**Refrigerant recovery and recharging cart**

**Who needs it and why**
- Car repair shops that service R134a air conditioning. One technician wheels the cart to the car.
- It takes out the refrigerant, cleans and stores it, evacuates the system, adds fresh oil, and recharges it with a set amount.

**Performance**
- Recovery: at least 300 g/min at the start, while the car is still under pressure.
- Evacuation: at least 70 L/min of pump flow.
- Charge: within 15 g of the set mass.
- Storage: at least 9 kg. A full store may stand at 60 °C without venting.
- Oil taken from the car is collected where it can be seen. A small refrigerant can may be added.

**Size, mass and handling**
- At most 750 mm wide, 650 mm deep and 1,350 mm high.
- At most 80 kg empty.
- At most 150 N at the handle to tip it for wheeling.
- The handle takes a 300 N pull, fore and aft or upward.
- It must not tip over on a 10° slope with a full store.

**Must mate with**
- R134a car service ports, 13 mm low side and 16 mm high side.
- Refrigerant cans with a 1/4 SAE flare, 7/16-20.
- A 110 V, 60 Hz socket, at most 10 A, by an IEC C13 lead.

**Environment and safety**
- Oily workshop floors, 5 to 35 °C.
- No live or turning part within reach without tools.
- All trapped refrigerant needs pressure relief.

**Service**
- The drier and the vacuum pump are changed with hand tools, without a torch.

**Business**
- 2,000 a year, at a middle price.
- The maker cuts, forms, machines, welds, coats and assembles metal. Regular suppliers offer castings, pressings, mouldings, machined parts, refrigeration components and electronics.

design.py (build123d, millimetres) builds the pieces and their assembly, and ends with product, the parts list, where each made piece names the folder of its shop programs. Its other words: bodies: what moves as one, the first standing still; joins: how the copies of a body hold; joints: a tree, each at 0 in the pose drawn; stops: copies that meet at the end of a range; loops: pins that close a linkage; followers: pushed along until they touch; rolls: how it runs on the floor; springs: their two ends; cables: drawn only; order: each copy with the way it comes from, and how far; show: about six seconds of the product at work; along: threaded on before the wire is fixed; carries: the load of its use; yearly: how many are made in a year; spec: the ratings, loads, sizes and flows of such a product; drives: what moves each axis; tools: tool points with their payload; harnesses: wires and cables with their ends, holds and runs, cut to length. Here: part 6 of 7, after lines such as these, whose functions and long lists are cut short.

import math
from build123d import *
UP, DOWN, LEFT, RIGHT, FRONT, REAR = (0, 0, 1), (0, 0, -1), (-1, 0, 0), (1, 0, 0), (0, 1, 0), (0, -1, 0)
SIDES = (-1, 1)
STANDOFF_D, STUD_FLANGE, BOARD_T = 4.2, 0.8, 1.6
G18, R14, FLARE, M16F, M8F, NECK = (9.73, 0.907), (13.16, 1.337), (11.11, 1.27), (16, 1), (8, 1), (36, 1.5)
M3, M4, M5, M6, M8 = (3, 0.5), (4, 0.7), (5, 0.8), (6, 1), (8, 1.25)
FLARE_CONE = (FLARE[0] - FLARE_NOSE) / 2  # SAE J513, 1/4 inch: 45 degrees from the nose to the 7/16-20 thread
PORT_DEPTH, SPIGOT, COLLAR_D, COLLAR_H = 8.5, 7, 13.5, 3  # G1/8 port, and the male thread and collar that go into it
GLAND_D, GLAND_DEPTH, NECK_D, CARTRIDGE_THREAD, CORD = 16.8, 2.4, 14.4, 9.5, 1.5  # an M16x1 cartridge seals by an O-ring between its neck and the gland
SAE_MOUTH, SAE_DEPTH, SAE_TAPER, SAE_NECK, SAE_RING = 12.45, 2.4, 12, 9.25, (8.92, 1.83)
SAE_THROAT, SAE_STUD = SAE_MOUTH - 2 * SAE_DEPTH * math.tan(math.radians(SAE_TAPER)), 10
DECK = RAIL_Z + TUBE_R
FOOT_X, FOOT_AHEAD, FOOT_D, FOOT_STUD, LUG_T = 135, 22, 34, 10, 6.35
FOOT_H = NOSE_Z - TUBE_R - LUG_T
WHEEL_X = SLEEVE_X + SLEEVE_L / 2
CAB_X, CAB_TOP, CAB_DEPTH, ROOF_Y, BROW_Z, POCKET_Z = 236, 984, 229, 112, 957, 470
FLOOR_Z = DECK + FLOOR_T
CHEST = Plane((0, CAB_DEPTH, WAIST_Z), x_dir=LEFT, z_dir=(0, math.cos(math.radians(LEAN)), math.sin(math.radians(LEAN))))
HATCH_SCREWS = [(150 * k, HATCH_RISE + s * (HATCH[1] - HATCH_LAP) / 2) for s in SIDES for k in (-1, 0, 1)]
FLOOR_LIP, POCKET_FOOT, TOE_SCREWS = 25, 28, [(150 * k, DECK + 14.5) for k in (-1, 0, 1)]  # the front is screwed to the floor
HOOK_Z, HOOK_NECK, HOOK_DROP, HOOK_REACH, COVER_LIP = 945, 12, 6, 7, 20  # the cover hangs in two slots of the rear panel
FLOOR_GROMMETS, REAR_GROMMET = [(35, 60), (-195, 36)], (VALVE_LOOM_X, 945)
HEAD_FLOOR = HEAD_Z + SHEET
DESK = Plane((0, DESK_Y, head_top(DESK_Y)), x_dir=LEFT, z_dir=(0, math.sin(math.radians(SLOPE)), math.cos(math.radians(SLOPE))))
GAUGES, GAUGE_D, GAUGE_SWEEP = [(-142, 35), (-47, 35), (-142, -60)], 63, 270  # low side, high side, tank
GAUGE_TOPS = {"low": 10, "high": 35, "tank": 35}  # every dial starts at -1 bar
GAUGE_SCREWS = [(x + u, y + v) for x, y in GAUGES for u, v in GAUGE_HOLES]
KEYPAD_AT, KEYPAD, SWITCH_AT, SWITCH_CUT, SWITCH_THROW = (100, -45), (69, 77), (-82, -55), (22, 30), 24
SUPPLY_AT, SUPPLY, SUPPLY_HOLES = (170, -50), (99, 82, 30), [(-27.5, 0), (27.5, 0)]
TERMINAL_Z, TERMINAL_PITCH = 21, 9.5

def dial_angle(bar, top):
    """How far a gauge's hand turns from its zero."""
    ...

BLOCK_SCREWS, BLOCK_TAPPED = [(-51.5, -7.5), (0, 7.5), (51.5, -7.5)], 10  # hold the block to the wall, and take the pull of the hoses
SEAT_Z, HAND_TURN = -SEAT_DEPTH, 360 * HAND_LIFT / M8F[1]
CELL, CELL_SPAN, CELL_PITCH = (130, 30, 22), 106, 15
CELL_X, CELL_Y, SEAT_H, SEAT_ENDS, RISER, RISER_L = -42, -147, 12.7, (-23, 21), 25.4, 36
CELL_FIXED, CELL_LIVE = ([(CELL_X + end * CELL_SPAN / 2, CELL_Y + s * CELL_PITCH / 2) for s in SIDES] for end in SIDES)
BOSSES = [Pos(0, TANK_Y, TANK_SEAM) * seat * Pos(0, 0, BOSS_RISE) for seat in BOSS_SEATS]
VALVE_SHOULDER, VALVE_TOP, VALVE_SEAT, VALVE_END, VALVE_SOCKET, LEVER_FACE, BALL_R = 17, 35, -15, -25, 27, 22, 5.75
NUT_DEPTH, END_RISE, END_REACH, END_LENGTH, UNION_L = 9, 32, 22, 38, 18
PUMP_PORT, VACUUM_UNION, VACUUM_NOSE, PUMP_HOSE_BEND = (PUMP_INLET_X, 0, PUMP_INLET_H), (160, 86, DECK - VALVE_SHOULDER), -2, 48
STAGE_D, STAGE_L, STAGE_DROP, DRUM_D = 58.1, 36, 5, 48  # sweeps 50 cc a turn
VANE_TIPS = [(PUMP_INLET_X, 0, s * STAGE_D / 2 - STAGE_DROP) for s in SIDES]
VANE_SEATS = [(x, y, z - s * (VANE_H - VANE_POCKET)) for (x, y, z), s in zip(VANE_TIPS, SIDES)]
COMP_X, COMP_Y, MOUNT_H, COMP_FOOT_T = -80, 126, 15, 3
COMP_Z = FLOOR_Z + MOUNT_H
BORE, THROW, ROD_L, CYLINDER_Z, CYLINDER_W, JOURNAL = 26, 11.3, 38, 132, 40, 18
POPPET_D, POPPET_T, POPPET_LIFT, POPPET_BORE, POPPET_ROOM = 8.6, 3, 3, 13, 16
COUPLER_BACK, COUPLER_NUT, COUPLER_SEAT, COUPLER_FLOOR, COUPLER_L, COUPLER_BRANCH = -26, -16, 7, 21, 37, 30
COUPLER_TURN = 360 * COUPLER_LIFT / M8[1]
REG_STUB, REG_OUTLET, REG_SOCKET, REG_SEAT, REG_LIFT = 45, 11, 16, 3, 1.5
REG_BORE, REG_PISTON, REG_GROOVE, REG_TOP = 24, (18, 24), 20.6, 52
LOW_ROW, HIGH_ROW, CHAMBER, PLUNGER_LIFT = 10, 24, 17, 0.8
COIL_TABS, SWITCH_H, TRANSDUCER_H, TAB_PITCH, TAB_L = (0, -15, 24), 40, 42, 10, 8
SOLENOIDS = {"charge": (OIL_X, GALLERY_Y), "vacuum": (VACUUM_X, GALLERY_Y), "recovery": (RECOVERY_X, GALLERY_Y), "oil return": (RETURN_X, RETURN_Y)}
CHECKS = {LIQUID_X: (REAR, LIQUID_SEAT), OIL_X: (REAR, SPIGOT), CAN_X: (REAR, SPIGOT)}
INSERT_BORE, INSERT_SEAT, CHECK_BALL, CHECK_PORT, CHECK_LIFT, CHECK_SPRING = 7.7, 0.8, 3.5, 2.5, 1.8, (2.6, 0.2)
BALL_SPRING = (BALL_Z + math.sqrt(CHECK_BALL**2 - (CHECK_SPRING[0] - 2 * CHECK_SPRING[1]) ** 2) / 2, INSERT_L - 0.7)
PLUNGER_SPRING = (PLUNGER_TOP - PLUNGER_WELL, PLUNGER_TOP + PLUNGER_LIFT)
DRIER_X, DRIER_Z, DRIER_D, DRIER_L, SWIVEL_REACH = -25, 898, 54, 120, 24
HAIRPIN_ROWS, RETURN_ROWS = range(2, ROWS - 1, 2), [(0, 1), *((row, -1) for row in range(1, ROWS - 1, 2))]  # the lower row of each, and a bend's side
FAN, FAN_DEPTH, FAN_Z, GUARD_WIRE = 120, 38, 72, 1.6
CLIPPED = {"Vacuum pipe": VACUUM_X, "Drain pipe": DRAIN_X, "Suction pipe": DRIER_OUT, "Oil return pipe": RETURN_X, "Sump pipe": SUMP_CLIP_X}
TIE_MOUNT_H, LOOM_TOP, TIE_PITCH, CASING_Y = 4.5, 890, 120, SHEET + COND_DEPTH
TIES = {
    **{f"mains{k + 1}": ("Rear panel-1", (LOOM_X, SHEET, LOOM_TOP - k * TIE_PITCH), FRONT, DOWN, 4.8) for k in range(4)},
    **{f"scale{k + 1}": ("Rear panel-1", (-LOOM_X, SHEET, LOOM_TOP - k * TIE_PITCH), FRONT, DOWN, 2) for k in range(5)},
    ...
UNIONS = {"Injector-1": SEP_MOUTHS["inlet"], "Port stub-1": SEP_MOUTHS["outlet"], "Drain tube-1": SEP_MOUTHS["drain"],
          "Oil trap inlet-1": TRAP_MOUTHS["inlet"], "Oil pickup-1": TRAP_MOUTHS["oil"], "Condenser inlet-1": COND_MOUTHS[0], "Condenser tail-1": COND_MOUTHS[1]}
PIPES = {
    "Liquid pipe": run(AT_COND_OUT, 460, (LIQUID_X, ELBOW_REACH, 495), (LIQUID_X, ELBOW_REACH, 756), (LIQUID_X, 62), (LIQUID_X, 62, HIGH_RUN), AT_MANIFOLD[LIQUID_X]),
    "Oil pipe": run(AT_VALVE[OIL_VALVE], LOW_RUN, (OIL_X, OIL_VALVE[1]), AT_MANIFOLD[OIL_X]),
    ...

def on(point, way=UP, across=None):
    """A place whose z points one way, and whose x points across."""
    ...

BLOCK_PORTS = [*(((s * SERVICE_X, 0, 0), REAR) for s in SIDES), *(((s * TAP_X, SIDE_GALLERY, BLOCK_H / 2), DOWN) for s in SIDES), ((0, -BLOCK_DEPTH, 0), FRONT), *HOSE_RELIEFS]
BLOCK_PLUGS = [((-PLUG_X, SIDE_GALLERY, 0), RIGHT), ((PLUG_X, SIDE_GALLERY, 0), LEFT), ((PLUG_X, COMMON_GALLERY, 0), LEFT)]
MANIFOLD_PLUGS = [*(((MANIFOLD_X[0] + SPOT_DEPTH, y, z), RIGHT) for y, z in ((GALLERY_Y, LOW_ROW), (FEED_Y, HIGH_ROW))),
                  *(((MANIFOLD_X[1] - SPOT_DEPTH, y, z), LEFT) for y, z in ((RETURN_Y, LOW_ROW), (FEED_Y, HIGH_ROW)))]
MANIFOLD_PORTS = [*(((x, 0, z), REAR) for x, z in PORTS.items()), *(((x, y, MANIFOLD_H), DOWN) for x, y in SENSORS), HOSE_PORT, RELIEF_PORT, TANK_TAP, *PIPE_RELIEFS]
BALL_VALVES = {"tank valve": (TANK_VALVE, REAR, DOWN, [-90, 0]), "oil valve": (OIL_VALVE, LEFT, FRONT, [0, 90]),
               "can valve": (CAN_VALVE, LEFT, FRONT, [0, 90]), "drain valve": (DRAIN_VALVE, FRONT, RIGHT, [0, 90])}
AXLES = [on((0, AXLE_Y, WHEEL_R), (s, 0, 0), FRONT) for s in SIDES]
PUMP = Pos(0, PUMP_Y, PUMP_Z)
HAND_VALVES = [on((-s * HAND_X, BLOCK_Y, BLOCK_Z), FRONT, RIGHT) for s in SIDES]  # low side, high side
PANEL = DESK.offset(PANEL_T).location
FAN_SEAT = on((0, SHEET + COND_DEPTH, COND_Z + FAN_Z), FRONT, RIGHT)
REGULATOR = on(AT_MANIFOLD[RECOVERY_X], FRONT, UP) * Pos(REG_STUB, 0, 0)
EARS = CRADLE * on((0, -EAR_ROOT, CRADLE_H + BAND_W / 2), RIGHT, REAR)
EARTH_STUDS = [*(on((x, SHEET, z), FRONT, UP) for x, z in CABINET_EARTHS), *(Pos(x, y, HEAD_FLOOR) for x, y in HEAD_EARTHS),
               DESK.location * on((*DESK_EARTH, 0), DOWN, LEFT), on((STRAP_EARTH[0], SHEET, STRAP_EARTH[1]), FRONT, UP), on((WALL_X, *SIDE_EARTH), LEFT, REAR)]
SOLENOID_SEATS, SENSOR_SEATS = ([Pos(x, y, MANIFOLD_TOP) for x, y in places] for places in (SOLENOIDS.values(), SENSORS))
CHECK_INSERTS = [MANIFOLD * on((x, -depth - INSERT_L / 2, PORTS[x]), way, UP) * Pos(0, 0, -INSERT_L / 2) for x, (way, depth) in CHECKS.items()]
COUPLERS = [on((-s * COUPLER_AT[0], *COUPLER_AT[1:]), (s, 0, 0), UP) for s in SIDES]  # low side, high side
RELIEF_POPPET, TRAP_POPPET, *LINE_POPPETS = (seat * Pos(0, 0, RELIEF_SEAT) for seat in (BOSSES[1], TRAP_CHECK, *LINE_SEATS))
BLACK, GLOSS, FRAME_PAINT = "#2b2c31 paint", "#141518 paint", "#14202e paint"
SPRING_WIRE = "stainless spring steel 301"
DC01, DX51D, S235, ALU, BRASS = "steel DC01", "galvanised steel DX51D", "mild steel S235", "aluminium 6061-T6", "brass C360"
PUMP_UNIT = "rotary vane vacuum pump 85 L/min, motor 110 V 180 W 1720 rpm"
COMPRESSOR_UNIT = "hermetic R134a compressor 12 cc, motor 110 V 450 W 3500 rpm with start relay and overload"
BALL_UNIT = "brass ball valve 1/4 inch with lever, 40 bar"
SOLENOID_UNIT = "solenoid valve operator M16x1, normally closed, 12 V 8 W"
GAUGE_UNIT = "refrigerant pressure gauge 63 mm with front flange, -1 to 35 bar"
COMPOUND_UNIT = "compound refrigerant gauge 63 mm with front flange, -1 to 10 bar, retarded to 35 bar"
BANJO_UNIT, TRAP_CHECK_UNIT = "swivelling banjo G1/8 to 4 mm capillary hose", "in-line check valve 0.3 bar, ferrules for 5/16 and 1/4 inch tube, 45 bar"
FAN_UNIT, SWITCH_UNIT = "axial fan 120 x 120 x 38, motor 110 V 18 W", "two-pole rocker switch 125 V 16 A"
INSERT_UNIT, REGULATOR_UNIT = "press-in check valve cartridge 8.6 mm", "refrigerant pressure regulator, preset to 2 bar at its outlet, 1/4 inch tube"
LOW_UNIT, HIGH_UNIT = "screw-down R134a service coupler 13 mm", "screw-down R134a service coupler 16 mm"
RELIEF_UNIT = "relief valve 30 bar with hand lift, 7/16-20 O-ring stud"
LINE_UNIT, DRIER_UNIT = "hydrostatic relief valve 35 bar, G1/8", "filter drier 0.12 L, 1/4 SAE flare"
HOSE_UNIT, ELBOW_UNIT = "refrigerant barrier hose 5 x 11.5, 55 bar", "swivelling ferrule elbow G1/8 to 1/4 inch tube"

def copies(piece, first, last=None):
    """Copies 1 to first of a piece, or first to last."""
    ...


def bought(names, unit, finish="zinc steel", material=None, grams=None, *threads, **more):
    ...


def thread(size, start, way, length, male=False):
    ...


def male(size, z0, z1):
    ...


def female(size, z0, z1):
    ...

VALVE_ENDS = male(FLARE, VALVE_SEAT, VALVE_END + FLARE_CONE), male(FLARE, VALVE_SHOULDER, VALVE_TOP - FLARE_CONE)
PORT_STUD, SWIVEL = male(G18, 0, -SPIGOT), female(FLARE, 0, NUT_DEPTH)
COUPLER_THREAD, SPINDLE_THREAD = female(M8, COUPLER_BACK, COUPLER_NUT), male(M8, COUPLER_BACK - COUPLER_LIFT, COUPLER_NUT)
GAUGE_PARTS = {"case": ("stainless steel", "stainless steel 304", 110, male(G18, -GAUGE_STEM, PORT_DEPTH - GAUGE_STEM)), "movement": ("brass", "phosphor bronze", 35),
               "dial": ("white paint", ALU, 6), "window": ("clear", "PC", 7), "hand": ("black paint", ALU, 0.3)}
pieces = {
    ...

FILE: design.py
    **bought("Vane spring", PUMP_UNIT, "steel", "spring steel", 0.25),
    **bought("Exhaust reed", PUMP_UNIT, "steel", "spring steel", 0.8),
    **bought("Compressor shell", COMPRESSOR_UNIT, GLOSS, DC01, 4000),
    **bought("Suspension spring", COMPRESSOR_UNIT, "steel", "spring steel", 5),
    **bought("Stator bolt", COMPRESSOR_UNIT, "steel", "steel C45", 18),
    **bought("Compressor stator", COMPRESSOR_UNIT, "steel", "electrical steel", 2000),
    **bought("Compressor winding", COMPRESSOR_UNIT, "copper", "copper", 900),
    **bought("Compressor rotor", COMPRESSOR_UNIT, "steel", "electrical steel", 650),
    **bought("Compressor block", COMPRESSOR_UNIT, "cast iron", "cast iron", 950),
    **bought("Valve plate", COMPRESSOR_UNIT, "steel", "sintered steel", 32),
    **bought("Valve reed", COMPRESSOR_UNIT, "steel", "spring steel", 2),
    **bought("Cylinder head", COMPRESSOR_UNIT, "aluminium", "aluminium A380", 50),
    **bought("Cylinder screw", COMPRESSOR_UNIT, "steel", "steel C45", 3),
    **bought("Shock loop", COMPRESSOR_UNIT, "copper", "copper", 32),
    **bought("Compressor crank", COMPRESSOR_UNIT, "steel", "steel C45", 230),
    **bought("Compressor rod", COMPRESSOR_UNIT, "steel", "sintered steel", 25),
    **bought("Compressor piston", COMPRESSOR_UNIT, "steel", "sintered steel", 60),
    **bought("Rubber mount", "rubber mount 20 x 15 with two M6 studs", "black rubber", "rubber NR", 18, male(M6, 0, -10), male(M6, MOUNT_H, MOUNT_H + 10)),
    **bought("Rubber foot", "rubber buffer foot 34 x 40 with M8 stud", "black rubber", "rubber NR", 55, male(M8, FOOT_H, FOOT_H + FOOT_STUD)),
    **bought("Fan frame", FAN_UNIT, "black paint", "aluminium A380", 400),
    **bought("Fan rotor", FAN_UNIT, "black plastic", "PBT-GF30", 120),
    **bought("Fan guard", "wire finger guard for a 120 mm fan", "chrome", S235, 30),
    **bought("Load cell", "single-point load cell 50 kg, 350 ohm, 130 x 30 x 22", "aluminium", ALU, 180,
             *(thread(M6, (x - CELL_X, y - CELL_Y, CELL[2]), DOWN, CELL[2]) for x, y in CELL_LIVE)),
    **bought("Tank valve", BALL_UNIT, "brass", "brass CW617N", 60, male(FLARE, VALVE_SEAT - SAE_DEPTH, VALVE_SEAT - SAE_STUD), VALVE_ENDS[1]),
    **bought("Ball valve", BALL_UNIT, "brass", "brass CW617N", 60, *VALVE_ENDS),
    **bought("Valve lever", BALL_UNIT, "black plastic", "PA6-GF30", 10),
    **bought("Lever grip", BALL_UNIT, "#f2d40e plastic", "PVC", 1),
    **bought("Vacuum union", "bulkhead union, 1/4 inch tube to 1/4 SAE flare", "brass", BRASS, 28, male(FLARE, 10, VACUUM_NOSE + FLARE_CONE), VALVE_ENDS[1]),
    **bought("Tube union", "reducing ferrule union, 5/16 to 1/4 inch tube", "brass", BRASS, 30),
    **bought("Coil union", "ferrule union, 1/4 inch tube", "brass", BRASS, 32),
    **bought("Trap check", TRAP_CHECK_UNIT, "brass", BRASS, 58),
    **bought("Trap poppet", TRAP_CHECK_UNIT, "white plastic", "PTFE", 0.6),
    **bought("Trap poppet spring", TRAP_CHECK_UNIT, "stainless steel", SPRING_WIRE, 0.25),
    **bought("Bulkhead nut", "bulkhead nut 7/16-20", "brass", BRASS, 4, female(FLARE, 0, 4)),
    **bought("Ferrule nut", "nut 7/16-20 with ferrule for 1/4 inch tube", "brass", BRASS, 11, SWIVEL),
    **bought("Flare cap", "cap 1/4 SAE", "brass", BRASS, 3, female(FLARE, FLARE_CONE, 7)),
    **bought("Relief valve", RELIEF_UNIT, GLOSS, BRASS, 38, male(FLARE, -SAE_DEPTH, -SAE_STUD)),
    **bought("Relief cap", RELIEF_UNIT, GLOSS, BRASS, 12),
    **bought("Relief poppet", RELIEF_UNIT, "brass", BRASS, 2),
    **bought("Relief poppet spring", RELIEF_UNIT, "stainless steel", SPRING_WIRE, 1.3),
    **bought("Tank hose elbow, Pump hose elbow, Service elbow", "crimp hose elbow with 1/4 SAE swivel nut", "brass", BRASS, 25, SWIVEL),
    **bought("Tank hose end, Pump hose end", "crimp hose end with 1/4 SAE swivel nut", "brass", BRASS, 23, SWIVEL),
    **bought("Tank hose", HOSE_UNIT, "#ee4543 plastic", "rubber NBR", 35, flexible=True),
    **bought("Pump hose", HOSE_UNIT, "black rubber", "rubber NBR", 20, flexible=True),
    **bought("Red hose", HOSE_UNIT, "#ee4543 plastic", "rubber NBR", 125, flexible=True),
    **bought("Blue hose", HOSE_UNIT, "#1f55b5 plastic", "rubber NBR", 125, flexible=True),
    **bought("Low coupler", LOW_UNIT, "chrome", BRASS, 130, COUPLER_THREAD),
    **bought("Low spindle", LOW_UNIT, "#1f55b5 paint", BRASS, 30, SPINDLE_THREAD),
    **bought("Low spindle seal", LOW_UNIT, "black rubber", "rubber HNBR", 0.05),
    **bought("High coupler", HIGH_UNIT, "chrome", BRASS, 120, COUPLER_THREAD),
    **bought("High spindle", HIGH_UNIT, "#d8322e paint", BRASS, 30, SPINDLE_THREAD),
    **bought("High spindle seal", HIGH_UNIT, "black rubber", "rubber HNBR", 0.05),
    **bought("Siphon", "oil hose 5 x 7", "#5a78d8 plastic", "rubber NBR", 2, flexible=True),
    **bought("Service port, Tank port", "union G1/8 to 1/4 SAE flare", "brass", BRASS, 18, PORT_STUD, male(FLARE, 6, UNION_L - FLARE_CONE)),
    **bought("Manifold elbow, Block elbow", ELBOW_UNIT, "brass", "brass CW617N", 35, PORT_STUD),
    **bought("Drier elbow", "ferrule elbow, 1/4 SAE swivel nut to 1/4 inch tube", "brass", "brass CW617N", 42, SWIVEL),
    **bought("Manifold plug, Block plug", "collar plug G1/8 with hexagon socket", "brass", BRASS, 4, PORT_STUD),
    **bought("Gauge nipple", BANJO_UNIT, "brass", BRASS, 14),
    **bought("Banjo bolt", BANJO_UNIT, "brass", BRASS, 16, PORT_STUD),
    **bought("Banjo seal", BANJO_UNIT, "black rubber", "rubber HNBR", 0.02),
    **bought("Gauge elbow", "elbow, G1/8 swivel nut to 4 mm capillary hose", "brass", BRASS, 18, female(G18, 0, SPIGOT)),
    **bought("Line relief", LINE_UNIT, "brass", BRASS, 25, PORT_STUD),
    **bought("Line poppet", LINE_UNIT, "brass", BRASS, 2),
    **bought("Line poppet spring", LINE_UNIT, "stainless steel", SPRING_WIRE, 1.3),
    **bought("High pressure switch", "pressure switch G1/8, opens at 17.5 bar", "black plastic", BRASS, 45, PORT_STUD),
    **bought("Low pressure switch", "pressure switch G1/8, opens at 8 inHg of vacuum, proof to 45 bar", "black plastic", BRASS, 45, PORT_STUD),
    **bought("Drain pressure switch", "pressure switch G1/8, opens at 0.3 bar, proof to 45 bar", "black plastic", BRASS, 45, PORT_STUD),
    **bought("Transducer", "pressure transducer G1/8, -1 to 20 bar, proof to 45 bar, 5 V", "stainless steel", "stainless steel 304", 50, PORT_STUD),
    **bought("Check insert", INSERT_UNIT, "stainless steel", "stainless steel 303", 1.5),
    **bought("Check ball", INSERT_UNIT, "stainless steel", "stainless steel 440C", 0.2),
    **bought("Check spring", INSERT_UNIT, "stainless steel", SPRING_WIRE, 0.02),
    **bought("Strainer", "push-in strainer 8.6 mm with bail, 100 mesh", "white plastic", "PA6", 0.3),
    **bought("Demister", "knitted wire mesh pad 60 x 30", "stainless steel", "stainless steel 304", 20),
    **bought("Regulator body", REGULATOR_UNIT, "brass", BRASS, 130),
    **bought("Regulator piston", REGULATOR_UNIT, "brass", BRASS, 21),
    **bought("Regulator seal", REGULATOR_UNIT, "black rubber", "rubber HNBR", 0.3),
    **bought("Regulator spring", REGULATOR_UNIT, "stainless steel", SPRING_WIRE, 6),
    **bought("Solenoid", SOLENOID_UNIT, "black plastic", "PBT-GF30 V0", 15),
    **bought("Solenoid yoke", SOLENOID_UNIT, "zinc steel", DC01, 38),
    **bought("Solenoid winding", SOLENOID_UNIT, "copper", "copper", 40),
    **bought("Solenoid stem", SOLENOID_UNIT, "stainless steel", "stainless steel 430", 36, male(M16F, -GLAND_DEPTH, -8)),
    **bought("Plunger", SOLENOID_UNIT, "stainless steel", "stainless steel 430", 24),
    **bought("Plunger disc", SOLENOID_UNIT, "white plastic", "PTFE", 0.15),
    **bought("Plunger spring", SOLENOID_UNIT, "stainless steel", SPRING_WIRE, 0.2),
    **bought("Drier core", DRIER_UNIT, "#cdbf9f plastic", "molecular sieve", 110),
    **bought("Filter drier", DRIER_UNIT, GLOSS, DC01, 200, *(male(FLARE, s * (DRIER_L / 2 - 11), s * (DRIER_L / 2 - FLARE_CONE)) for s in SIDES)),
    **{name: piece for gauge, unit in (("Compound gauge", COMPOUND_UNIT), ("Gauge", GAUGE_UNIT))
       for part, words in GAUGE_PARTS.items() for name, piece in bought(f"{gauge} {part}", unit, *words).items()},
    **bought("Switch body", SWITCH_UNIT, "black plastic", "PA6 V0", 12),
    **bought("Switch rocker", SWITCH_UNIT, "#d8322e plastic", "PC V0", 3),
    **bought("Mains inlet", "snap-in IEC C14 inlet with 8 A slow fuse", "black plastic", "PA6 V0", 18),
    **bought("Display", "character LCD module 16 x 2, 5 V", "#5f8f4a plastic", "FR4", 35),
    **bought("Keypad", "self-adhesive membrane keypad 4 x 4", "grey plastic", "PET", 8),
    **bought("Power supply", "enclosed power supply 110 V to 12 V 35 W", "aluminium", ALU, 230, *(thread(M3, (x, y, 0), UP, 6) for x, y in SUPPLY_HOLES)),
    **bought("Floor grommet, Rear grommet, Roof grommet", "rubber grommet for a 20 mm hole", "black rubber", "rubber EPDM", 2),
    **bought("Common grommet", "rubber grommet for 1/4 inch tube in a 20 mm hole", "black rubber", "rubber EPDM", 3),
    **bought("Pipe clip", "nylon P-clip for 1/4 inch tube", "white plastic", "PA6", 1, flexible=True),
    **bought("Stem seal", "ORING 7.5x1.5", "black rubber", "rubber HNBR"),
    **bought("Bonnet seal, Solenoid seal", "ORING 14x1.5", "black rubber", "rubber HNBR"),
    **bought("Manifold seal, Block seal", "ORING 10x1", "black rubber", "rubber HNBR"),
    **bought("Boss seal", "ORING 8.92x1.83", "black rubber", "rubber HNBR"),
    **bought("Flare gasket, Hose gasket", "hose gasket for 1/4 SAE flare, 9.5 x 4 x 1.8, with a 45 degree seat", "black rubber", "rubber HNBR", 0.1),
    **bought("Gauge gasket", "gauge gasket G1/8, 8.5 x 3.5 x 1", "black rubber", "rubber HNBR", 0.1),
    **bought("Cap gasket", "rubber washer 18 x 8 x 1", "black rubber", "rubber NBR", 0.3),

    **bought("Axle bolt", "ISO4017 M12x80", "blackened steel"),
    **bought("Axle nut", "ISO4035 M12"),
    **bought("Axle washer", "ISO7089 M12"),
    **bought("Cap nut", "DIN1587 M12", "chrome"),
    **bought("Side screw, Rear screw, Toe screw", "ISO7045 M6x10"),
    **bought("Tie screw", "ISO7045 M6x10", "blackened steel"),
    **bought("Manifold screw, Lug screw", "ISO7045 M6x12"),
    **bought("Clamp screw", "ISO7045 M6x20"),
    **bought("Cover screw, Panel screw, Strap screw, Hanger screw, Hatch screw", "ISO7045 M5x8"),
    **bought("Block screw", "ISO7045 M5x10"),
    **bought("Fan screw", "ISO7045 M4x45"),
    **bought("Clip screw", "ISO7045 M4x8"),
    **bought("Gauge screw, Display screw, Relay screw, Supply screw", "ISO7045 M3x6"),
    **bought("Knob screw", "ISO7045 M3x8"),
    **bought("Pump bolt", "ISO4017 M6x12"),
    **bought("Head bolt", "ISO4017 M6x16"),
    **bought("Overload screw", "ISO4017 M6x25"),
    **bought("Floor bolt", "ISO4017 M6x35"),
    **bought("Cradle bolt", "ISO4017 M6x45"),
    **bought("Cell bolt", "ISO4017 M6x60", "blackened steel"),
    **bought("Cell nut, Overload nut, Mount nut", "ISO4032 M6"),
    **bought("Floor nut, Clamp nut", "ISO7040 M6"),
    **bought("Oil trap nut", "ISO7040 M8"),
    **bought("Wall nut, Rail nut, Duct nut", "ISO4032 M5"),
    **bought("Earth nut", "ISO4032 M4"),
    **bought("Earth washer, Fan washer", "serrated lock washer DIN 6798 A 4.3", "zinc steel", "spring steel", 0.1),
    **bought("Cover washer, Wall washer, Rail washer, Duct washer, Block washer, Hatch washer", "serrated lock washer DIN 6798 A 5.3", "zinc steel", "spring steel", 0.25),
    **bought("Side washer, Rear washer, Tie washer, Toe washer, Pump washer, Mount washer, Lug washer", "serrated lock washer DIN 6798 A 6.4", "zinc steel", "spring steel", 0.35),
    **bought("Floor washer, Lug shim", "large washer ISO 7093, 6.4 x 18", "zinc steel", S235, 2.8),
    **bought("Module screw", "ISO7045 M2.5x10"),
    **bought("Module nut", "ISO4032 M2.5"),
    **bought("Module spacer", "nylon spacer 5 x 2.7 x 2.5", "white plastic", "PA6", 0.1),
    **bought("Tie mount", "self-adhesive cable tie mount 19 x 19", "black plastic", "PA6", 1),
    **bought("Floor clinch nut, Rear clinch nut, Front clinch nut, Head clinch nut, Tie clinch nut, Lug clinch nut", "CLINCH M6"),
    **bought("Cover clinch nut, Cheek clinch nut, Hanger clinch nut, Hatch clinch nut", "CLINCH M5"),
    **bought("Fan clinch nut, Rail clinch nut", "CLINCH M4"),
    **bought("Gauge clinch nut", "CLINCH M3"),
    **bought("Wall stud, Duct stud", "weld stud M5x12", "steel", S235, 2, male(M5, 0, 12)),
    **bought("Separator stud", "STUD M5x15"),
    **bought("Earth stud", "weld stud M4x12", "steel", S235, 1, male(M4, 0, 12)),
    **bought("Weld stud", "weld stud M8x16", "steel", S235, 6, male(M8, 0, 16)),
    **bought("Display standoff", "STANDOFF M3x12"),
    **bought("Relay standoff", "STANDOFF M3x8"),
}


def joined(how, host, *guests):
    return [[guest, host, how] for guest in guests]


PIPE_ENDS = {
    "Liquid pipe": ("Tube union-7", "Manifold elbow-1"), "Oil pipe": ("Ferrule nut-1", "Manifold elbow-2"),
    "Can pipe": ("Ferrule nut-2", "Manifold elbow-3"), "Common pipe": ("Block elbow-1", "Manifold elbow-4"),
    "Vacuum pipe": ("Ferrule nut-4", "Manifold elbow-5"), "Recovery pipe": ("Tube union-1", "Regulator body-1"),
    "Oil return pipe": ("Tube union-5", "Manifold elbow-7"), "Sump pipe": ("Compressor shell-1", "Manifold elbow-8"),
    "Condenser pipe": ("Coil union-2", "Tube union-6"), "Drier pipe": ("Tube union-2", "Drier elbow-2"),
    "Drain pipe": ("Tube union-3", "Ferrule nut-3"), "Discharge pipe": ("Compressor shell-1", "Tube union-4"),
    "Hot gas pipe": ("Trap check-1", "Coil union-1"), "Suction pipe": ("Drier elbow-1", "Compressor shell-1"),
}
CORE_TUBES = ["Condenser tail-1", "Condenser tube-1", *copies("Hairpin", len(HAIRPIN_ROWS)), "Condenser inlet-1"]
TIE_MOUNTS = dict(zip(TIES, copies("Tie mount", len(TIES))))

joins = [
    # MIG
    *joined("weld", "Main frame-1", "Lower loop-1", "Rear tie-1", "Cross tube-1", *copies("Tube cap", 2), *copies("Upright lug", 2)),
    *joined("weld", "Lower loop-1", "Axle bracket-1", "Pump tray-1", *copies("Tube cap", 2), *copies("Foot lug", 2)),
    *joined("weld", "Axle bracket-1", "Pump tray-1", "Cell seat-1"),
    *joined("weld", "Cradle sleeve-1", "Cradle base-1", "Cradle band-1"),
    *joined("weld", "Tank top-1", "Tank bottom-1", "Backing ring-1", "Girth weld-1", *copies("Tank boss", 2)),
    *joined("weld", "Tank bottom-1", "Backing ring-1", "Girth weld-1", "Tank ring-1"),
    *joined("weld", "Separator shell-1", "Separator top-1", "Separator bottom-1", "Separator strap-1"),
    *joined("weld", "Oil trap shell-1", "Oil trap top-1", "Oil trap bottom-1"),
    # TIG, spot and stud welds
    *joined("weld", "Left panel-1", "Recess-1"),
    *joined("weld", "Head shell-1", "Left cheek-1", "Right cheek-1", *copies("Earth stud", 4, 5)),
    *joined("weld", "Control panel-1", "Earth stud-6"),
    *joined("weld", "Rear panel-1", "Left brace-1", "Right brace-1", *copies("Wall stud", 6), *copies("Duct stud", 2), *copies("Earth stud", 3), "Earth stud-7"),
    *joined("weld", "Right panel-1", "Earth stud-8"),
    *joined("weld", "Front panel-1", "Pocket-1"),
    *joined("weld", "Oil trap bottom-1", "Weld stud-1"),
    # Torch brazes with silver, but for the display, which is soft-soldered
    *joined("solder", "Tank boss-1", "Dip tube-1"),
    *joined("solder", "Separator top-1", "Injector-1", "Drain tube-1", "Port stub-1", "Separator coil-1"),
    *joined("solder", "Oil trap top-1", "Oil trap inlet-1", "Oil pickup-1", "Port stub-2"),
    *joined("solder", "Injector-1", "Injector plug-1"),
    *([baffle, tube, "solder"] for baffle in copies("Baffle", 2) for tube in ("Oil trap inlet-1", "Oil pickup-1")),
    *([bend, tube, "solder"] for k, bend in enumerate(copies("Return bend", len(RETURN_ROWS))) for tube in CORE_TUBES[k:k + 2]),
    *([f"{pipe}-1", socket, "solder" if socket == "Compressor shell-1" else "crimp"] for pipe, sockets in PIPE_ENDS.items() for socket in sockets),
    *([f"Tube union-{k}", tube, "crimp"] for k, tube in enumerate(UNIONS, 1)),
    *joined("crimp", "Separator coil-1", *copies("Coil union", 2)),
    *joined("crimp", "Port stub-2", "Trap check-1"),
    *joined("solder", "Display board-1", "Display-1"),
    *joined("crimp", "Manifold elbow-6", "Regulator body-1"),
    *joined("crimp", "Filler elbow-1", "Filler pipe-1"),
    *joined("press", "Filler pipe-1", "Filler cap-1"),
    *joined("press", "Fin pack-1", *CORE_TUBES),
    *joined("crimp", "Condenser casing-1", *CORE_TUBES),
    *joined("press", "Condenser casing-1", *copies("Fan clinch nut", 4)),
    *joined("press", "Floor-1", *copies("Floor clinch nut", 7)),
    *joined("press", "Rear panel-1", *copies("Rear clinch nut", 8), *copies("Cover clinch nut", 4), *copies("Separator stud", 2)),
    *joined("press", "Front panel-1", *copies("Front clinch nut", 6), *copies("Hanger clinch nut", 4), *copies("Hatch clinch nut", 6), *copies("Lug clinch nut", 2)),
    *joined("press", "Head shell-1", *copies("Head clinch nut", 4), *copies("Relay standoff", 4)),
    *joined("press", "Right cheek-1", *copies("Cheek clinch nut", 2)),
    *joined("press", "Left cheek-1", *copies("Cheek clinch nut", 3, 4)),
    *joined("press", "Control panel-1", *copies("Display standoff", 4), *copies("Gauge clinch nut", len(GAUGE_SCREWS))),
    *joined("press", "Rear tie-1", *copies("Tie clinch nut", 2)),
    *joined("press", "Pipe rail-1", *copies("Rail clinch nut", len(CLIPPED))),
    *joined("press", "Manifold-1", *copies("Check insert", len(CHECKS)), "Strainer-1"),
    *joined("press", "Bottle stem-1", "Siphon-1"),
    *joined("press", "Relief poppet-1", "Relief cap-1"),
    *joined("press", "Wheel rim-1", *copies("Wheel cover", 2)),
    *joined("press", "Wheel rim-2", *copies("Wheel cover", 3, 4)),
    *([f"Valve stem-{k}", f"Valve pad-{k}", "stake"] for k in (1, 2)),
    *([f"Lever grip-{k}", f"Valve lever-{k}", "press"] for k in range(1, 5)),
    *([f"Tyre-{k}", f"Wheel rim-{k}", "snap"] for k in (1, 2)),  # stretched over the flange into the well
    *joined("crimp", "Tank hose-1", "Tank hose elbow-1", "Tank hose end-1"),
    *joined("crimp", "Pump hose-1", "Pump hose elbow-1", "Pump hose end-1"),
    *joined("crimp", "Blue hose-1", "Service elbow-1", "Low coupler-1"),
    *joined("crimp", "Red hose-1", "Service elbow-2", "High coupler-1"),
    *joined("clamp", "Tank bottom-1", "Cradle band-1"),
    *([f"Pipe clip-{k}", f"{pipe}-1", "clamp"] for k, pipe in enumerate(CLIPPED, 1)),
    # Keypad and tie mounts stick by their own adhesive backs
    *joined("glue", "Control panel-1", "Keypad-1"),
    *([mount, TIES[name][0], "glue"] for name, mount in TIE_MOUNTS.items()),
    *joined("snap", "Control panel-1", "Switch body-1"),
    *joined("snap", "Right panel-1", "Mains inlet-1"),
    *joined("snap", "Floor-1", *copies("Floor grommet", 2)),
    *joined("snap", "Rear panel-1", *copies("Rear grommet", 2), *copies("Common grommet", 2), *copies("Roof grommet", 3)),
]

bodies, joints, drives, stops, springs = {"frame": ["Main frame-1"]}, [], [], [], []


def moving(name, kind, members, at, axis, parent="frame", **more):
    bodies[name] = members
    joints.append({"name": name, "type": kind, "on": parent, "moves": name, "at": list(at), "axis": list(axis), **more})


def sprung(name, members, seat, spring, place, lift, ends):
    """A valve that lifts along a place's z, and that a spring between two heights presses back onto its seat."""
    moving(name, "slide", members, place.position, place.z_axis.direction, range=[0, lift])
    stops.append({"joint": name, "at": 0, "between": [members[-1], seat]})
    springs.append({"copy": spring, **{key: [body, list((place * Pos(0, 0, z)).position)] for key, body, z in zip(("from", "to"), (name, "frame"), ends)}})


for k, (name, axle) in enumerate(zip(("left wheel", "right wheel"), AXLES), 1):
    moving(name, "hinge", [f"Wheel rim-{k}", f"Tyre-{k}", *copies("Wheel cover", 2 * k - 1, 2 * k)], (axle * Pos(0, 0, WHEEL_X)).position, RIGHT)
for k, ((name, (at, stem, _, swing)), case) in enumerate(zip(BALL_VALVES.items(), ["Tank valve-1", *copies("Ball valve", 3)]), 1):
    moving(name, "hinge", [f"Valve lever-{k}", f"Lever grip-{k}"], at, stem, range=swing, holds_by=[case, f"Valve lever-{k}"])
for k, (side, colour) in enumerate((("low", "Blue"), ("high", "Red")), 1):
    spindle = [f"Valve stem-{k}", f"Valve pad-{k}", f"Stem seal-{k}", f"{colour} knob-1", f"Knob screw-{k}"]
    moving(f"{side} valve", "screw", spindle, HAND_VALVES[k - 1].position, FRONT, pitch=M8F[1], range=[0, HAND_TURN], holds_by=[f"Stem seal-{k}", f"Bonnet-{k}"])
    stops += [{"joint": f"{side} valve", "at": 0, "between": [f"Valve pad-{k}", "Valve block-1"]},
              {"joint": f"{side} valve", "at": HAND_TURN, "between": [f"Valve stem-{k}", f"Bonnet-{k}"]}]
for side, place in zip(("Low", "High"), COUPLERS):
    name, pair = f"{side.lower()} coupler", [f"{side} spindle-1", f"{side} coupler-1"]
    moving(name, "screw", [pair[0], *copies(f"{side} spindle seal", 2)], (place * Pos(0, 0, COUPLER_NUT)).position, place.z_axis.direction,
           pitch=M8[1], range=[0, COUPLER_TURN], holds_by=[f"{side} spindle seal-1", pair[1]])
    stops += [{"joint": name, "at": at, "between": pair} for at in (0, COUPLER_TURN)]
for (side, top), at, hand in zip(GAUGE_TOPS.items(), GAUGES, ["Compound gauge hand-1", *copies("Gauge hand", 2)]):
    moving(f"{side} gauge", "hinge", [hand], (PANEL * Pos(at)).position, -DESK.z_dir, range=[dial_angle(bar, top) for bar in (-1, top)], holds_by="load")
for k, (name, seat) in enumerate(zip(SOLENOIDS, SOLENOID_SEATS), 1):
    sprung(name, [f"Plunger-{k}", f"Plunger disc-{k}"], "Manifold-1", f"Plunger spring-{k}", seat, PLUNGER_LIFT, PLUNGER_SPRING)
    drives.append({"joint": name, "by": [f"Solenoid-{k}", f"Plunger-{k}"], "rated": 15, "peak": 20, "speed": 100, "brake": False})
    stops.append({"joint": name, "at": PLUNGER_LIFT, "between": [f"Plunger-{k}", f"Solenoid stem-{k}"]})
# Check balls and poppets lift as far as the flow pushes them, and have no stop there
BALL_CHECKS = ("liquid check", "oil check", "can check")
for k, (name, place) in enumerate(zip(BALL_CHECKS, CHECK_INSERTS), 1):
    sprung(name, [f"Check ball-{k}"], f"Check insert-{k}", f"Check spring-{k}", place, CHECK_LIFT, BALL_SPRING)
POPPETS = {"Trap poppet": ("Trap check-1", TRAP_POPPET), "Relief poppet": ("Relief valve-1", RELIEF_POPPET), "Line poppet": ("Line relief-1", LINE_POPPETS[0])}
for name, (case, place) in POPPETS.items():
    sprung(name.lower(), [f"{name}-1"], case, f"{name} spring-1", place, POPPET_LIFT, (POPPET_T, POPPET_ROOM))
bodies["relief poppet"].append("Relief cap-1")
for k, place in enumerate(LINE_POPPETS[1:], 2):
    sprung(f"line poppet {k}", [f"Line poppet-{k}"], f"Line relief-{k}", f"Line poppet spring-{k}", place, POPPET_LIFT, (POPPET_T, POPPET_ROOM))
sprung("regulator", ["Regulator seal-1", "Regulator piston-1"], "Regulator body-1", "Regulator spring-1", REGULATOR, REG_LIFT, (REG_PISTON[1], REG_TOP))
stops.append({"joint": "regulator", "at": REG_LIFT, "between": ["Regulator piston-1", "Regulator body-1"]})
moving("main switch", "hinge", ["Switch rocker-1"], (PANEL * Pos(SWITCH_AT)).position, RIGHT, range=[0, SWITCH_THROW], holds_by=["Switch body-1", "Switch rocker-1"])
moving("fan", "hinge", ["Fan rotor-1"], (FAN_SEAT * Pos(0, 0, FAN_DEPTH / 2)).position, FRONT)
moving("pump", "hinge", ["Pump rotor-1", "Vane spring-1"], PUMP.position, RIGHT)
VANES = {"lower vane": -1, "upper vane": 1}
for k, (name, tip) in enumerate(zip(VANES, VANE_TIPS), 1):
    moving(name, "slide", [f"Pump vane-{k}"], (PUMP * Pos(tip)).position, UP, parent="pump", range=[0, 2 * STAGE_DROP])
springs.append({"copy": "Vane spring-1", **{key: [name, list((PUMP * Pos(seat)).position)] for key, name, seat in zip(("from", "to"), VANES, VANE_SEATS)}})
CRANK_PIN, WRIST_PIN = ((COMP_X + x, COMP_Y, COMP_Z + CYLINDER_Z) for x in (THROW, THROW + ROD_L))
moving("compressor", "hinge", ["Compressor crank-1", "Compressor rotor-1"], (COMP_X, COMP_Y, COMP_Z + 92), UP)
moving("rod", "hinge", ["Compressor rod-1"], CRANK_PIN, UP, parent="compressor")
moving("piston", "slide", ["Compressor piston-1"], WRIST_PIN, RIGHT, range=[-2 * THROW, 0])
drives += [{"joint": "compressor", "by": ["Compressor stator-1", "Compressor rotor-1"], "rated": 1, "peak": 2.5, "speed": 3500 * 6, "brake": False},
           {"joint": "pump", "by": ["Pump stator-1", "Pump rotor-1"], "rated": 1, "peak": 2.2, "speed": 1720 * 6, "brake": False},
           {"joint": "fan", "by": ["Fan frame-1", "Fan rotor-1"], "rated": 0.015, "peak": 0.02, "speed": 2900 * 6, "brake": False}]


def put(what, way=None, travel=40):
    """A step of the assembly: copies, the way they come from, and from how far."""
    step = {"put": [what] if isinstance(what, str) else what}
    return {**step, "from": list(way), "travel": travel} if way else step


def lift_in(what, lift, reach=420):
    """Brought in through the open front and lowered into place."""
    return {"put": [what], "path": [[0, 0, lift], [0, reach, 0]]}


def group(name, *steps):
    return {"group": name, "steps": list(steps)}


def locked(piece, way, first, last=None):
    """Screws or nuts, each on its washer."""
    return [put(copies(part, first, last), way) for part in (f"{piece.split()[0]} washer", piece)]


def wheel_steps(k, out, inward):
    return [put(f"Axle bolt-{k}", inward, 90), *(put(part, out, 90) for part in (f"Axle washer-{k}", f"Axle nut-{k}", f"Axle washer-{k + 2}", f"Axle sleeve-{k}")),
            group(f"wheel {k}", put(f"Wheel rim-{k}"), put(f"Tyre-{k}", out, 60),
                  put(f"Wheel cover-{2 * k - 1}", out), put(f"Wheel cover-{2 * k}", inward)),
            put(f"@wheel {k}", out, 80), put(f"Axle washer-{k + 4}", out), put(f"Cap nut-{k}", out)]


def hand_valve_steps(k):
    return [group(f"spindle {k}", put(f"Valve stem-{k}"), put(f"Valve pad-{k}", REAR), put(f"Stem seal-{k}", REAR),
                  put(f"Bonnet-{k}", FRONT, 50), put(f"Bonnet seal-{k}", REAR)),
            put(f"@spindle {k}", FRONT)]


def stick_ties(host, way, loom=""):
    return put([TIE_MOUNTS[name] for name, (copy, _, facing, _, _) in TIES.items() if (copy, facing) == (host, way) and name.startswith(loom)], way)


def lay_seals(piece, ports, *ways):
    """The O-rings of the ports that open one way are laid on them together."""
    return [put([f"{piece}-{k}" for k, (_, inward) in enumerate(ports, 1) if Vector(inward) == -Vector(way)], way) for way in ways]


def ball_valve(case, k):
    return [case, f"Valve lever-{k}", f"Lever grip-{k}"]


def poppet_valve(name):
    return [POPPETS[name][0], f"{name}-1", f"{name} spring-1"]


def unit(k, *parts):
    return [f"{part}-{k}" for part in parts]


def banjo(k):
    return [*unit(k, "Banjo bolt", "Gauge nipple"), *copies("Banjo seal", 2 * k - 1, 2 * k)]


def sealed(parts, ring, way):
    """The O-ring is slipped over the thread onto the neck, and then the unit is screwed in."""
    return [group(f"with {ring}", put(parts), put(ring, tuple(-Vector(way)))), put(f"@with {ring}", way)]


def hose_end_steps(copy, k, way):
    """The gasket goes into the swivel nut, and the nut onto its flare."""
    return [group(f"hose end {k}", put(copy), put(f"Hose gasket-{k}", tuple(-Vector(way)))), put(f"@hose end {k}", way)]


ABOVE, BELOW = tuple(DESK.z_dir), tuple(-DESK.z_dir)
CLAMP_WAY, RELIEF_WAY = EARS.z_axis.direction, BOSSES[1].z_axis.direction
SOLENOID_PARTS = ("Solenoid stem", "Solenoid", "Solenoid winding", "Solenoid yoke", "Plunger", "Plunger disc", "Plunger spring")
LINE_PARTS = ("Line relief", "Line poppet", "Line poppet spring")
PUMP_PARTS = [*(f"Pump {part}-1" for part in ("trestle", "motor", "stator", "winding", "cowl", "shaft seal", "oil case", "rotor")),
              *copies("Pump bearing", 2), *copies("Pump vane", 2), "Vane spring-1", "Exhaust reed-1"]
COMPRESSOR_PARTS = [*(f"Compressor {part}-1" for part in ("shell", "stator", "winding", "rotor", "block", "crank", "rod", "piston")),
                    *copies("Suspension spring", 4), *copies("Stator bolt", 4), *copies("Valve reed", 2), *copies("Cylinder screw", 4),
                    "Valve plate-1", "Cylinder head-1", "Shock loop-1"]

order = [
    put("Lower loop-1"), put("Main frame-1", UP), put(copies("Tube cap", 2), REAR),
    put("Axle bracket-1", DOWN), put("Pump tray-1", DOWN), put("Cell seat-1", UP),
    put("Cross tube-1", REAR, 380), group("tie", put("Rear tie-1"), put(copies("Tie clinch nut", 2), FRONT)), put("@tie", REAR, 240),
    put(copies("Upright lug", 2), tuple(-CHEST.z_dir)), put(copies("Foot lug", 2), DOWN), put(copies("Rubber foot", 2), DOWN),
    *wheel_steps(1, LEFT, RIGHT), *wheel_steps(2, RIGHT, LEFT),

    group("floor", put("Floor-1"), put(copies("Floor clinch nut", 4), FRONT, 10), put(copies("Floor clinch nut", 5, 7), REAR, 10),
          put("Floor grommet-2", UP), stick_ties("Floor-1", DOWN)),
    {"put": ["@floor"], "path": [[0, 0, 3], [0, 6, 0], [0, 0, 60]]}, *locked("Tie screw", REAR, 4), put(copies("Floor bolt", 2), UP), *locked("Floor nut", DOWN, 2),
    group("rear wall", put("Rear panel-1"), put(["Left brace-1", "Right brace-1"], DOWN),
          put(copies("Rear clinch nut", 4), RIGHT, 10), put(copies("Rear clinch nut", 5, 8), LEFT, 10),
          put(copies("Cover clinch nut", 4), FRONT), put(copies("Separator stud", 2), REAR), put([*copies("Wall stud", 6), *copies("Duct stud", 2), *copies("Earth stud", 3), "Earth stud-7"], FRONT),
          put(copies("Rear grommet", 2), REAR), stick_ties("Rear panel-1", REAR)),
    put("@rear wall", UP, 30), *locked("Rear screw", REAR, 2),

    group("manifold", put("Manifold-1"), *lay_seals("Manifold seal", MANIFOLD_PORTS + MANIFOLD_PLUGS, LEFT, RIGHT, UP, DOWN, REAR),
          put(copies("Manifold plug", 2), LEFT), put(copies("Manifold plug", 3, 4), RIGHT), put(banjo(3), REAR),
          *(put(unit(k, "Check insert", "Check ball", "Check spring"), way) for k, way in enumerate((REAR, FRONT, FRONT), 1)), put("Strainer-1", UP),
          *(step for k in range(1, 5) for step in sealed(unit(k, *SOLENOID_PARTS), f"Solenoid seal-{k}", UP)),
          put(["High pressure switch-1", "Low pressure switch-1", "Transducer-1", "Drain pressure switch-1"], UP), put("Tank port-1", DOWN),
          put(poppet_valve("Line poppet"), REAR), put([*unit(2, *LINE_PARTS), *unit(3, *LINE_PARTS)], DOWN), stick_ties("Manifold-1", REAR)),
    put("@manifold", REAR), put(copies("Manifold screw", 2), FRONT), *lay_seals("Manifold seal", MANIFOLD_PORTS, FRONT), put(copies("Manifold elbow", 8), FRONT),
    put([f"Regulator {part}-1" for part in ("body", "piston", "seal", "spring")], UP, 20),
    group("drier", put(unit(1, "Filter drier", "Drier core")), put("Drier elbow-1", LEFT), put("Drier elbow-2", RIGHT)),
    put("@drier", REAR), put("Drier strap-1", REAR, 70), put(copies("Strap screw", 2), REAR),

    group("condenser", put("Condenser casing-1"), put(copies("Fan clinch nut", 4), REAR, 60), put("Fin pack-1", REAR),
          put(CORE_TUBES[1:], RIGHT, 340), put("Condenser tail-1", LEFT, 340), put("Return bend-1", RIGHT), put(copies("Return bend", 2, len(RETURN_ROWS)), LEFT, 11),
          put(["Fan frame-1", "Fan rotor-1"], FRONT), put("Fan guard-1", FRONT), put(copies("Fan washer", 4), FRONT), put(copies("Fan screw", 4), FRONT, 60),
          put(copies("Tube union", 6, 7), UP), stick_ties("Condenser casing-1", FRONT)),
    {"put": ["Air duct-1"], "path": [[0, 15, 0], [0, 0, FLOOR_LIP], [0, 400, 0]]}, *locked("Duct nut", FRONT, 2), put("Floor grommet-1", UP),
    put("@condenser", FRONT, 350), *locked("Wall nut", FRONT, 4), lift_in("Liquid pipe-1", 16), stick_ties("Rear panel-1", FRONT, "scale"),
    group("rail", put("Pipe rail-1"), put(copies("Rail clinch nut", len(CLIPPED)), REAR)), put("@rail", FRONT, 300), *locked("Rail nut", FRONT, 2),
    # Both vessels are brazed, welded, proof tested and coated before they get their unions
    group("separator", put("Separator top-1"), put("Port stub-1", UP), put("Separator coil-1", DOWN, 70),
          group("injector", put("Injector-1"), put("Injector plug-1", DOWN)), put("@injector", UP, 230), put("Drain tube-1", UP, 230),
          put("Separator shell-1", DOWN, 200), put("Separator bottom-1", DOWN), put("Separator strap-1", REAR),
          put([*copies("Tube union", 3), *copies("Coil union", 2)], UP)),
    put("@separator", FRONT, 300), *locked("Wall nut", FRONT, 5, 6),
    group("oil trap", put("Oil trap top-1"), put(["Oil trap inlet-1", "Oil pickup-1", "Port stub-2"], UP, 180),
          *(put(part, DOWN, 160) for part in ("Baffle-1", "Demister-1", "Baffle-2", "Oil trap shell-1")),
          put("Oil trap bottom-1", DOWN), put("Weld stud-1", DOWN), put(copies("Tube union", 4, 5), UP), put(poppet_valve("Trap poppet"), UP)),
    lift_in("@oil trap", 40), put("Oil trap nut-1", DOWN),
    group("compressor", put(COMPRESSOR_PARTS),
          put(copies("Rubber mount", 4), DOWN),
          *({"put": [f"{part}-{k}", f"{part}-{k + 2}"], "path": [[0, 0, 7.5], [0, y, 0]]} for part in ("Mount washer", "Mount nut") for k, y in ((1, -60), (2, 60)))),
    {"put": ["@compressor"], "path": [[0, 0, 14], [0, 30, 0], [0, 0, FLOOR_LIP], [0, 390, 0]]}, *locked("Mount nut", DOWN, 5, 8),
    put(ball_valve("Ball valve-3", 4), DOWN), put("Vacuum union-1", DOWN), put(copies("Bulkhead nut", 3, 4), UP), put(copies("Ferrule nut", 3, 4), UP),
    # The compressor's three stubs are the only brazes made in the cabinet, which is still open all round
    *(lift_in(f"{pipe}-1", 17) for pipe in list(PIPES)[3:-1]), put(copies("Pipe clip", len(CLIPPED)), FRONT, 8), put(copies("Clip screw", len(CLIPPED)), FRONT),
    group("pump", put(PUMP_PARTS), put("Filler elbow-1", UP), *hose_end_steps("Pump hose end-1", 5, REAR)),
    {"put": ["@pump"], "path": [[0, 60, 0], [0, 0, 10], [0, 300, 0]]}, *locked("Pump bolt", DOWN, 4), put("Filler pipe-1", FRONT, 120), put("Filler cap-1", UP),
    *hose_end_steps("Pump hose elbow-1", 6, DOWN), {"put": ["Pump hose-1"], "in_place": "threaded"},

    group("head", put("Head shell-1"), put(copies("Head clinch nut", 4), UP), put(copies("Relay standoff", 4), DOWN), put(copies("Earth stud", 4, 5), UP),
          group("left cheek", put("Left cheek-1"), put(copies("Cheek clinch nut", 3, 4), BELOW)), put("@left cheek", LEFT, 60),
          group("right cheek", put("Right cheek-1"), put(copies("Cheek clinch nut", 2), BELOW)), put("@right cheek", RIGHT, 60),
          group("valve block", put("Valve block-1"), *lay_seals("Block seal", BLOCK_PORTS + BLOCK_PLUGS, LEFT, RIGHT, UP, DOWN, REAR, FRONT),
                put("Block plug-1", LEFT), put(copies("Block plug", 2, 3), RIGHT),
                put(banjo(1), UP), put(banjo(2), UP), put("Block elbow-1", REAR), put(copies("Service port", 2), FRONT), *hand_valve_steps(1), *hand_valve_steps(2)),
          {"put": ["@valve block"], "path": [[0, -32, 0], [0, 0, 150]]}, *locked("Block screw", FRONT, len(BLOCK_SCREWS)),
          put([*unit(4, *LINE_PARTS), *unit(5, *LINE_PARTS)], DOWN),
          put(["Blue knob-1", "Red knob-1"], FRONT), put(copies("Knob screw", 2), FRONT),
          {"put": ["Power supply-1"], "path": [[-40, 0, 0], [0, 0, 170]]}, put(copies("Supply screw", 2), DOWN),
          put("Relay board-1", UP, 170), put(copies("Relay screw", 4), UP), stick_ties("Head shell-1", UP)),
    put(copies("Head spacer", 4), UP), put("@head", REAR, 420), put(copies("Head bolt", 4), DOWN, 20),
    put([*copies("Roof grommet", 3), *copies("Common grommet", 2)], UP, 15),

    group("left side", put("Left panel-1"), put("Recess-1", RIGHT),
          *({"put": ball_valve(f"Ball valve-{k}", k + 1), "path": [[0, 0, -25], [-60, 0, 0]]} for k in (1, 2)),
          put(copies("Bulkhead nut", 2), UP), put(copies("Ferrule nut", 2), UP), {"put": ["Flare cap-1"], "path": [[0, 0, -10], [-60, 0, 0]]}),
    put("@left side", LEFT, 120), *locked("Side screw", LEFT, 4),
    lift_in("Oil pipe-1", 17), lift_in("Can pipe-1", 17), put("Common pipe-1", UP, 380),

    stick_ties("Rear panel-1", FRONT, "mains"),  # after the brazing
    stick_ties("Pump tray-1", UP), put("Load cell-1", UP), put("Cell plate-1", UP), put(copies("Cell bolt", 2), UP, 70), put(copies("Cell nut", 2), DOWN, 25),
    group("overload stop", put("Overload screw-1"), put("Overload nut-1", UP)), put("@overload stop", DOWN, 25), put("Cell riser-1", UP),

    *({"put": [*copies(part, 3), f"{part}-7"], "path": [[0, 40, 0], [150, 0, 0]]} for part in ("Earth washer", "Earth nut")),
    *(put(copies(part, 4, 5), UP, 170) for part in ("Earth washer", "Earth nut")),
    group("controls", put("Control panel-1"), put("Earth stud-6", BELOW), put(copies("Display standoff", 4), ABOVE), put(copies("Gauge clinch nut", len(GAUGE_SCREWS)), BELOW),
          *(put([f"{gauge} {part}-{k}" for part in GAUGE_PARTS], ABOVE, 60) for gauge, k in (("Compound gauge", 1), ("Gauge", 1), ("Gauge", 2))),
          put(copies("Gauge screw", len(GAUGE_SCREWS)), ABOVE),
          put(copies("Gauge gasket", 3), BELOW), put(copies("Gauge elbow", 3), BELOW), put(["Switch body-1", "Switch rocker-1"], ABOVE), put("Keypad-1", ABOVE),
          group("display", put("Display board-1"), put(copies("Module spacer", 4), ABOVE), put("Display-1", ABOVE),
                put(copies("Module screw", 4), ABOVE), put(copies("Module nut", 4), BELOW)),
          put("@display", BELOW), put(copies("Display screw", 4), BELOW), put("Earth washer-6", BELOW), put("Earth nut-6", BELOW)),
    put("@controls", ABOVE, 100), put(copies("Panel screw", 4), ABOVE),

    group("cradle", put("Cradle sleeve-1"), put("Cradle base-1", DOWN), put("Cradle band-1", UP)),
    put("@cradle", UP), put(copies("Cradle bolt", 2), UP, 60),
    group("tank", put("Tank top-1"), group("valve boss", put("Tank boss-1"), put("Dip tube-1", DOWN)), put("@valve boss", UP, 360), put("Tank boss-2", RELIEF_WAY),
          put("Backing ring-1", DOWN, 170), put("Tank bottom-1", DOWN, 170), {"put": ["Girth weld-1"], "in_place": "poured"}, put("Tank ring-1", DOWN),
          *sealed([*poppet_valve("Relief poppet"), "Relief cap-1"], "Boss seal-2", RELIEF_WAY), *sealed(ball_valve("Tank valve-1", 1), "Boss seal-1", UP)),
    {"put": ["@tank"], "path": [[0, 0, 150], [0, -300, 0]]}, put("Clamp screw-1", tuple(-CLAMP_WAY)), put("Clamp nut-1", tuple(CLAMP_WAY)),
    # Each of the four hoses has its ends crimped on at the bench, and is screwed on as one
    *hose_end_steps("Tank hose end-1", 3, DOWN), *hose_end_steps("Tank hose elbow-1", 4, UP), {"put": ["Tank hose-1"], "in_place": "threaded"},

    group("front", put("Front panel-1"), put(copies("Front clinch nut", 3), RIGHT), put(copies("Front clinch nut", 4, 6), LEFT),
          put([*copies("Hanger clinch nut", 4), *copies("Hatch clinch nut", 6), *copies("Lug clinch nut", 2)], tuple(-CHEST.z_dir)), put("Pocket-1", FRONT)),
    put("@front", RIGHT, 500), *locked("Side screw", LEFT, 5, 7), *locked("Toe screw", FRONT, 3),
    put(copies("Lug shim", 2), tuple(CHEST.y_dir)), *locked("Lug screw", tuple(CHEST.z_dir), 2),
    put(copies("Hose hanger", 2), tuple(CHEST.z_dir)), put(copies("Hanger screw", 4), tuple(CHEST.z_dir)),
    put("Service hatch-1", tuple(CHEST.z_dir)), *locked("Hatch screw", tuple(CHEST.z_dir), len(HATCH_SCREWS)),
    group("right side", put("Right panel-1"), *(put(f"Earth {part}-8", LEFT) for part in ("stud", "washer", "nut")), put("Mains inlet-1", RIGHT)),
    put("@right side", RIGHT, 60), *locked("Side screw", RIGHT, 8, 14),
    {"put": ["Rear cover-1"], "path": [[0, 0, HOOK_DROP + 1], [0, -120, 0]]}, *locked("Cover screw", REAR, 2),
    group("oil cap", put("Bottle stem-1"), put("Flare gasket-1", UP), put("Cap gasket-1", DOWN), put("Bottle cap-1", DOWN), put("Siphon-1", DOWN)),
    group("fresh oil", put("@oil cap"), put("Bottle-1", DOWN, 130)), {"put": ["@fresh oil"], "path": [[0, 0, -15], [-90, 0, 0]]},
    group("drain cap", put("Bottle stem-2"), put("Flare gasket-2", UP), put("Cap gasket-2", DOWN), put("Drain cap-1", DOWN)),
    put("@drain cap", DOWN, 15), put("Bottle-2", DOWN, 22),
    *hose_end_steps("Service elbow-1", 1, FRONT), *hose_end_steps("Service elbow-2", 2, FRONT), {"put": ["Blue hose-1", "Red hose-1"], "in_place": "threaded"},
    *(put([f"{side} coupler-1", *bodies[f"{side.lower()} coupler"]], DOWN, 12) for side in ("Low", "High")),
]

# ---------------------------------------------------------------- Wiring


def end(copy, by, place, **more):
    """Wires that leave a place along its z, in a row along its x."""
    return {"on": copy, "by": by, "at": list(place.position), "out": list(place.z_axis.direction), "row": list(place.x_axis.direction), **more}


def blades(copy, width, place):
    return end(copy, f"spade {width}", place * Pos(0, 0, 1), pitch=TAB_PITCH)


def lug(k):
    return end(f"Earth stud-{k}", "ring M4", EARTH_STUDS[k - 1] * on((0, 0, STUD_FLANGE), RIGHT, UP))


def terminals(middle):
    """Screw terminals of the power supply, counted forward from its earth."""
    at = (SUPPLY_AT[0] - SUPPLY[0] / 2, SUPPLY_AT[1] + middle * TERMINAL_PITCH, HEAD_FLOOR + TERMINAL_Z)
    return end("Power supply-1", "ferrule", on(at, LEFT, REAR), pitch=TERMINAL_PITCH)


def header(ref, board="Relay board-1", **more):
    return {"board": board, "ref": ref, **more}


def ties(*looms):
    return {name: {"tie": TIE_MOUNTS[name], "at": list(Vector(at) + Vector(facing) * (TIE_MOUNT_H + radius)), "along": along}
            for name, (_, at, facing, along, radius) in TIES.items() if name.startswith(looms)}


def through(grommet, *heights):
    return [[*grommet, z] for z in heights]


WIRED_AFTER = "Cell riser-1"  # the looms are laid while front, right side and control panel are still off
ROOF_DOWN, FLOOR_DOWN = (HEAD_FLOOR + 6, CAB_TOP - 8), (FLOOR_Z + 8, DECK - 8)
COILS = [name.replace(" ", "_") for name in SOLENOIDS]
LINK = ["+5V", "GND", "CHARGE", "VACUUM", "RECOVERY", "OIL_RETURN", "COMPRESSOR", "PUMP", "SCALE_CLOCK", "SCALE_DATA", "LOW", "HIGH", "PRESSURE", "DRAIN"]
BRIDGE = {"EXCITE": "red", "GND": "black", "CELL_P": "green", "CELL_N": "white"}

PUMP_PLUG, TIE_SPAN = [FLOOR_GROMMETS[0][0], CASING_Y + 8, 435], TIE_PITCH + 3
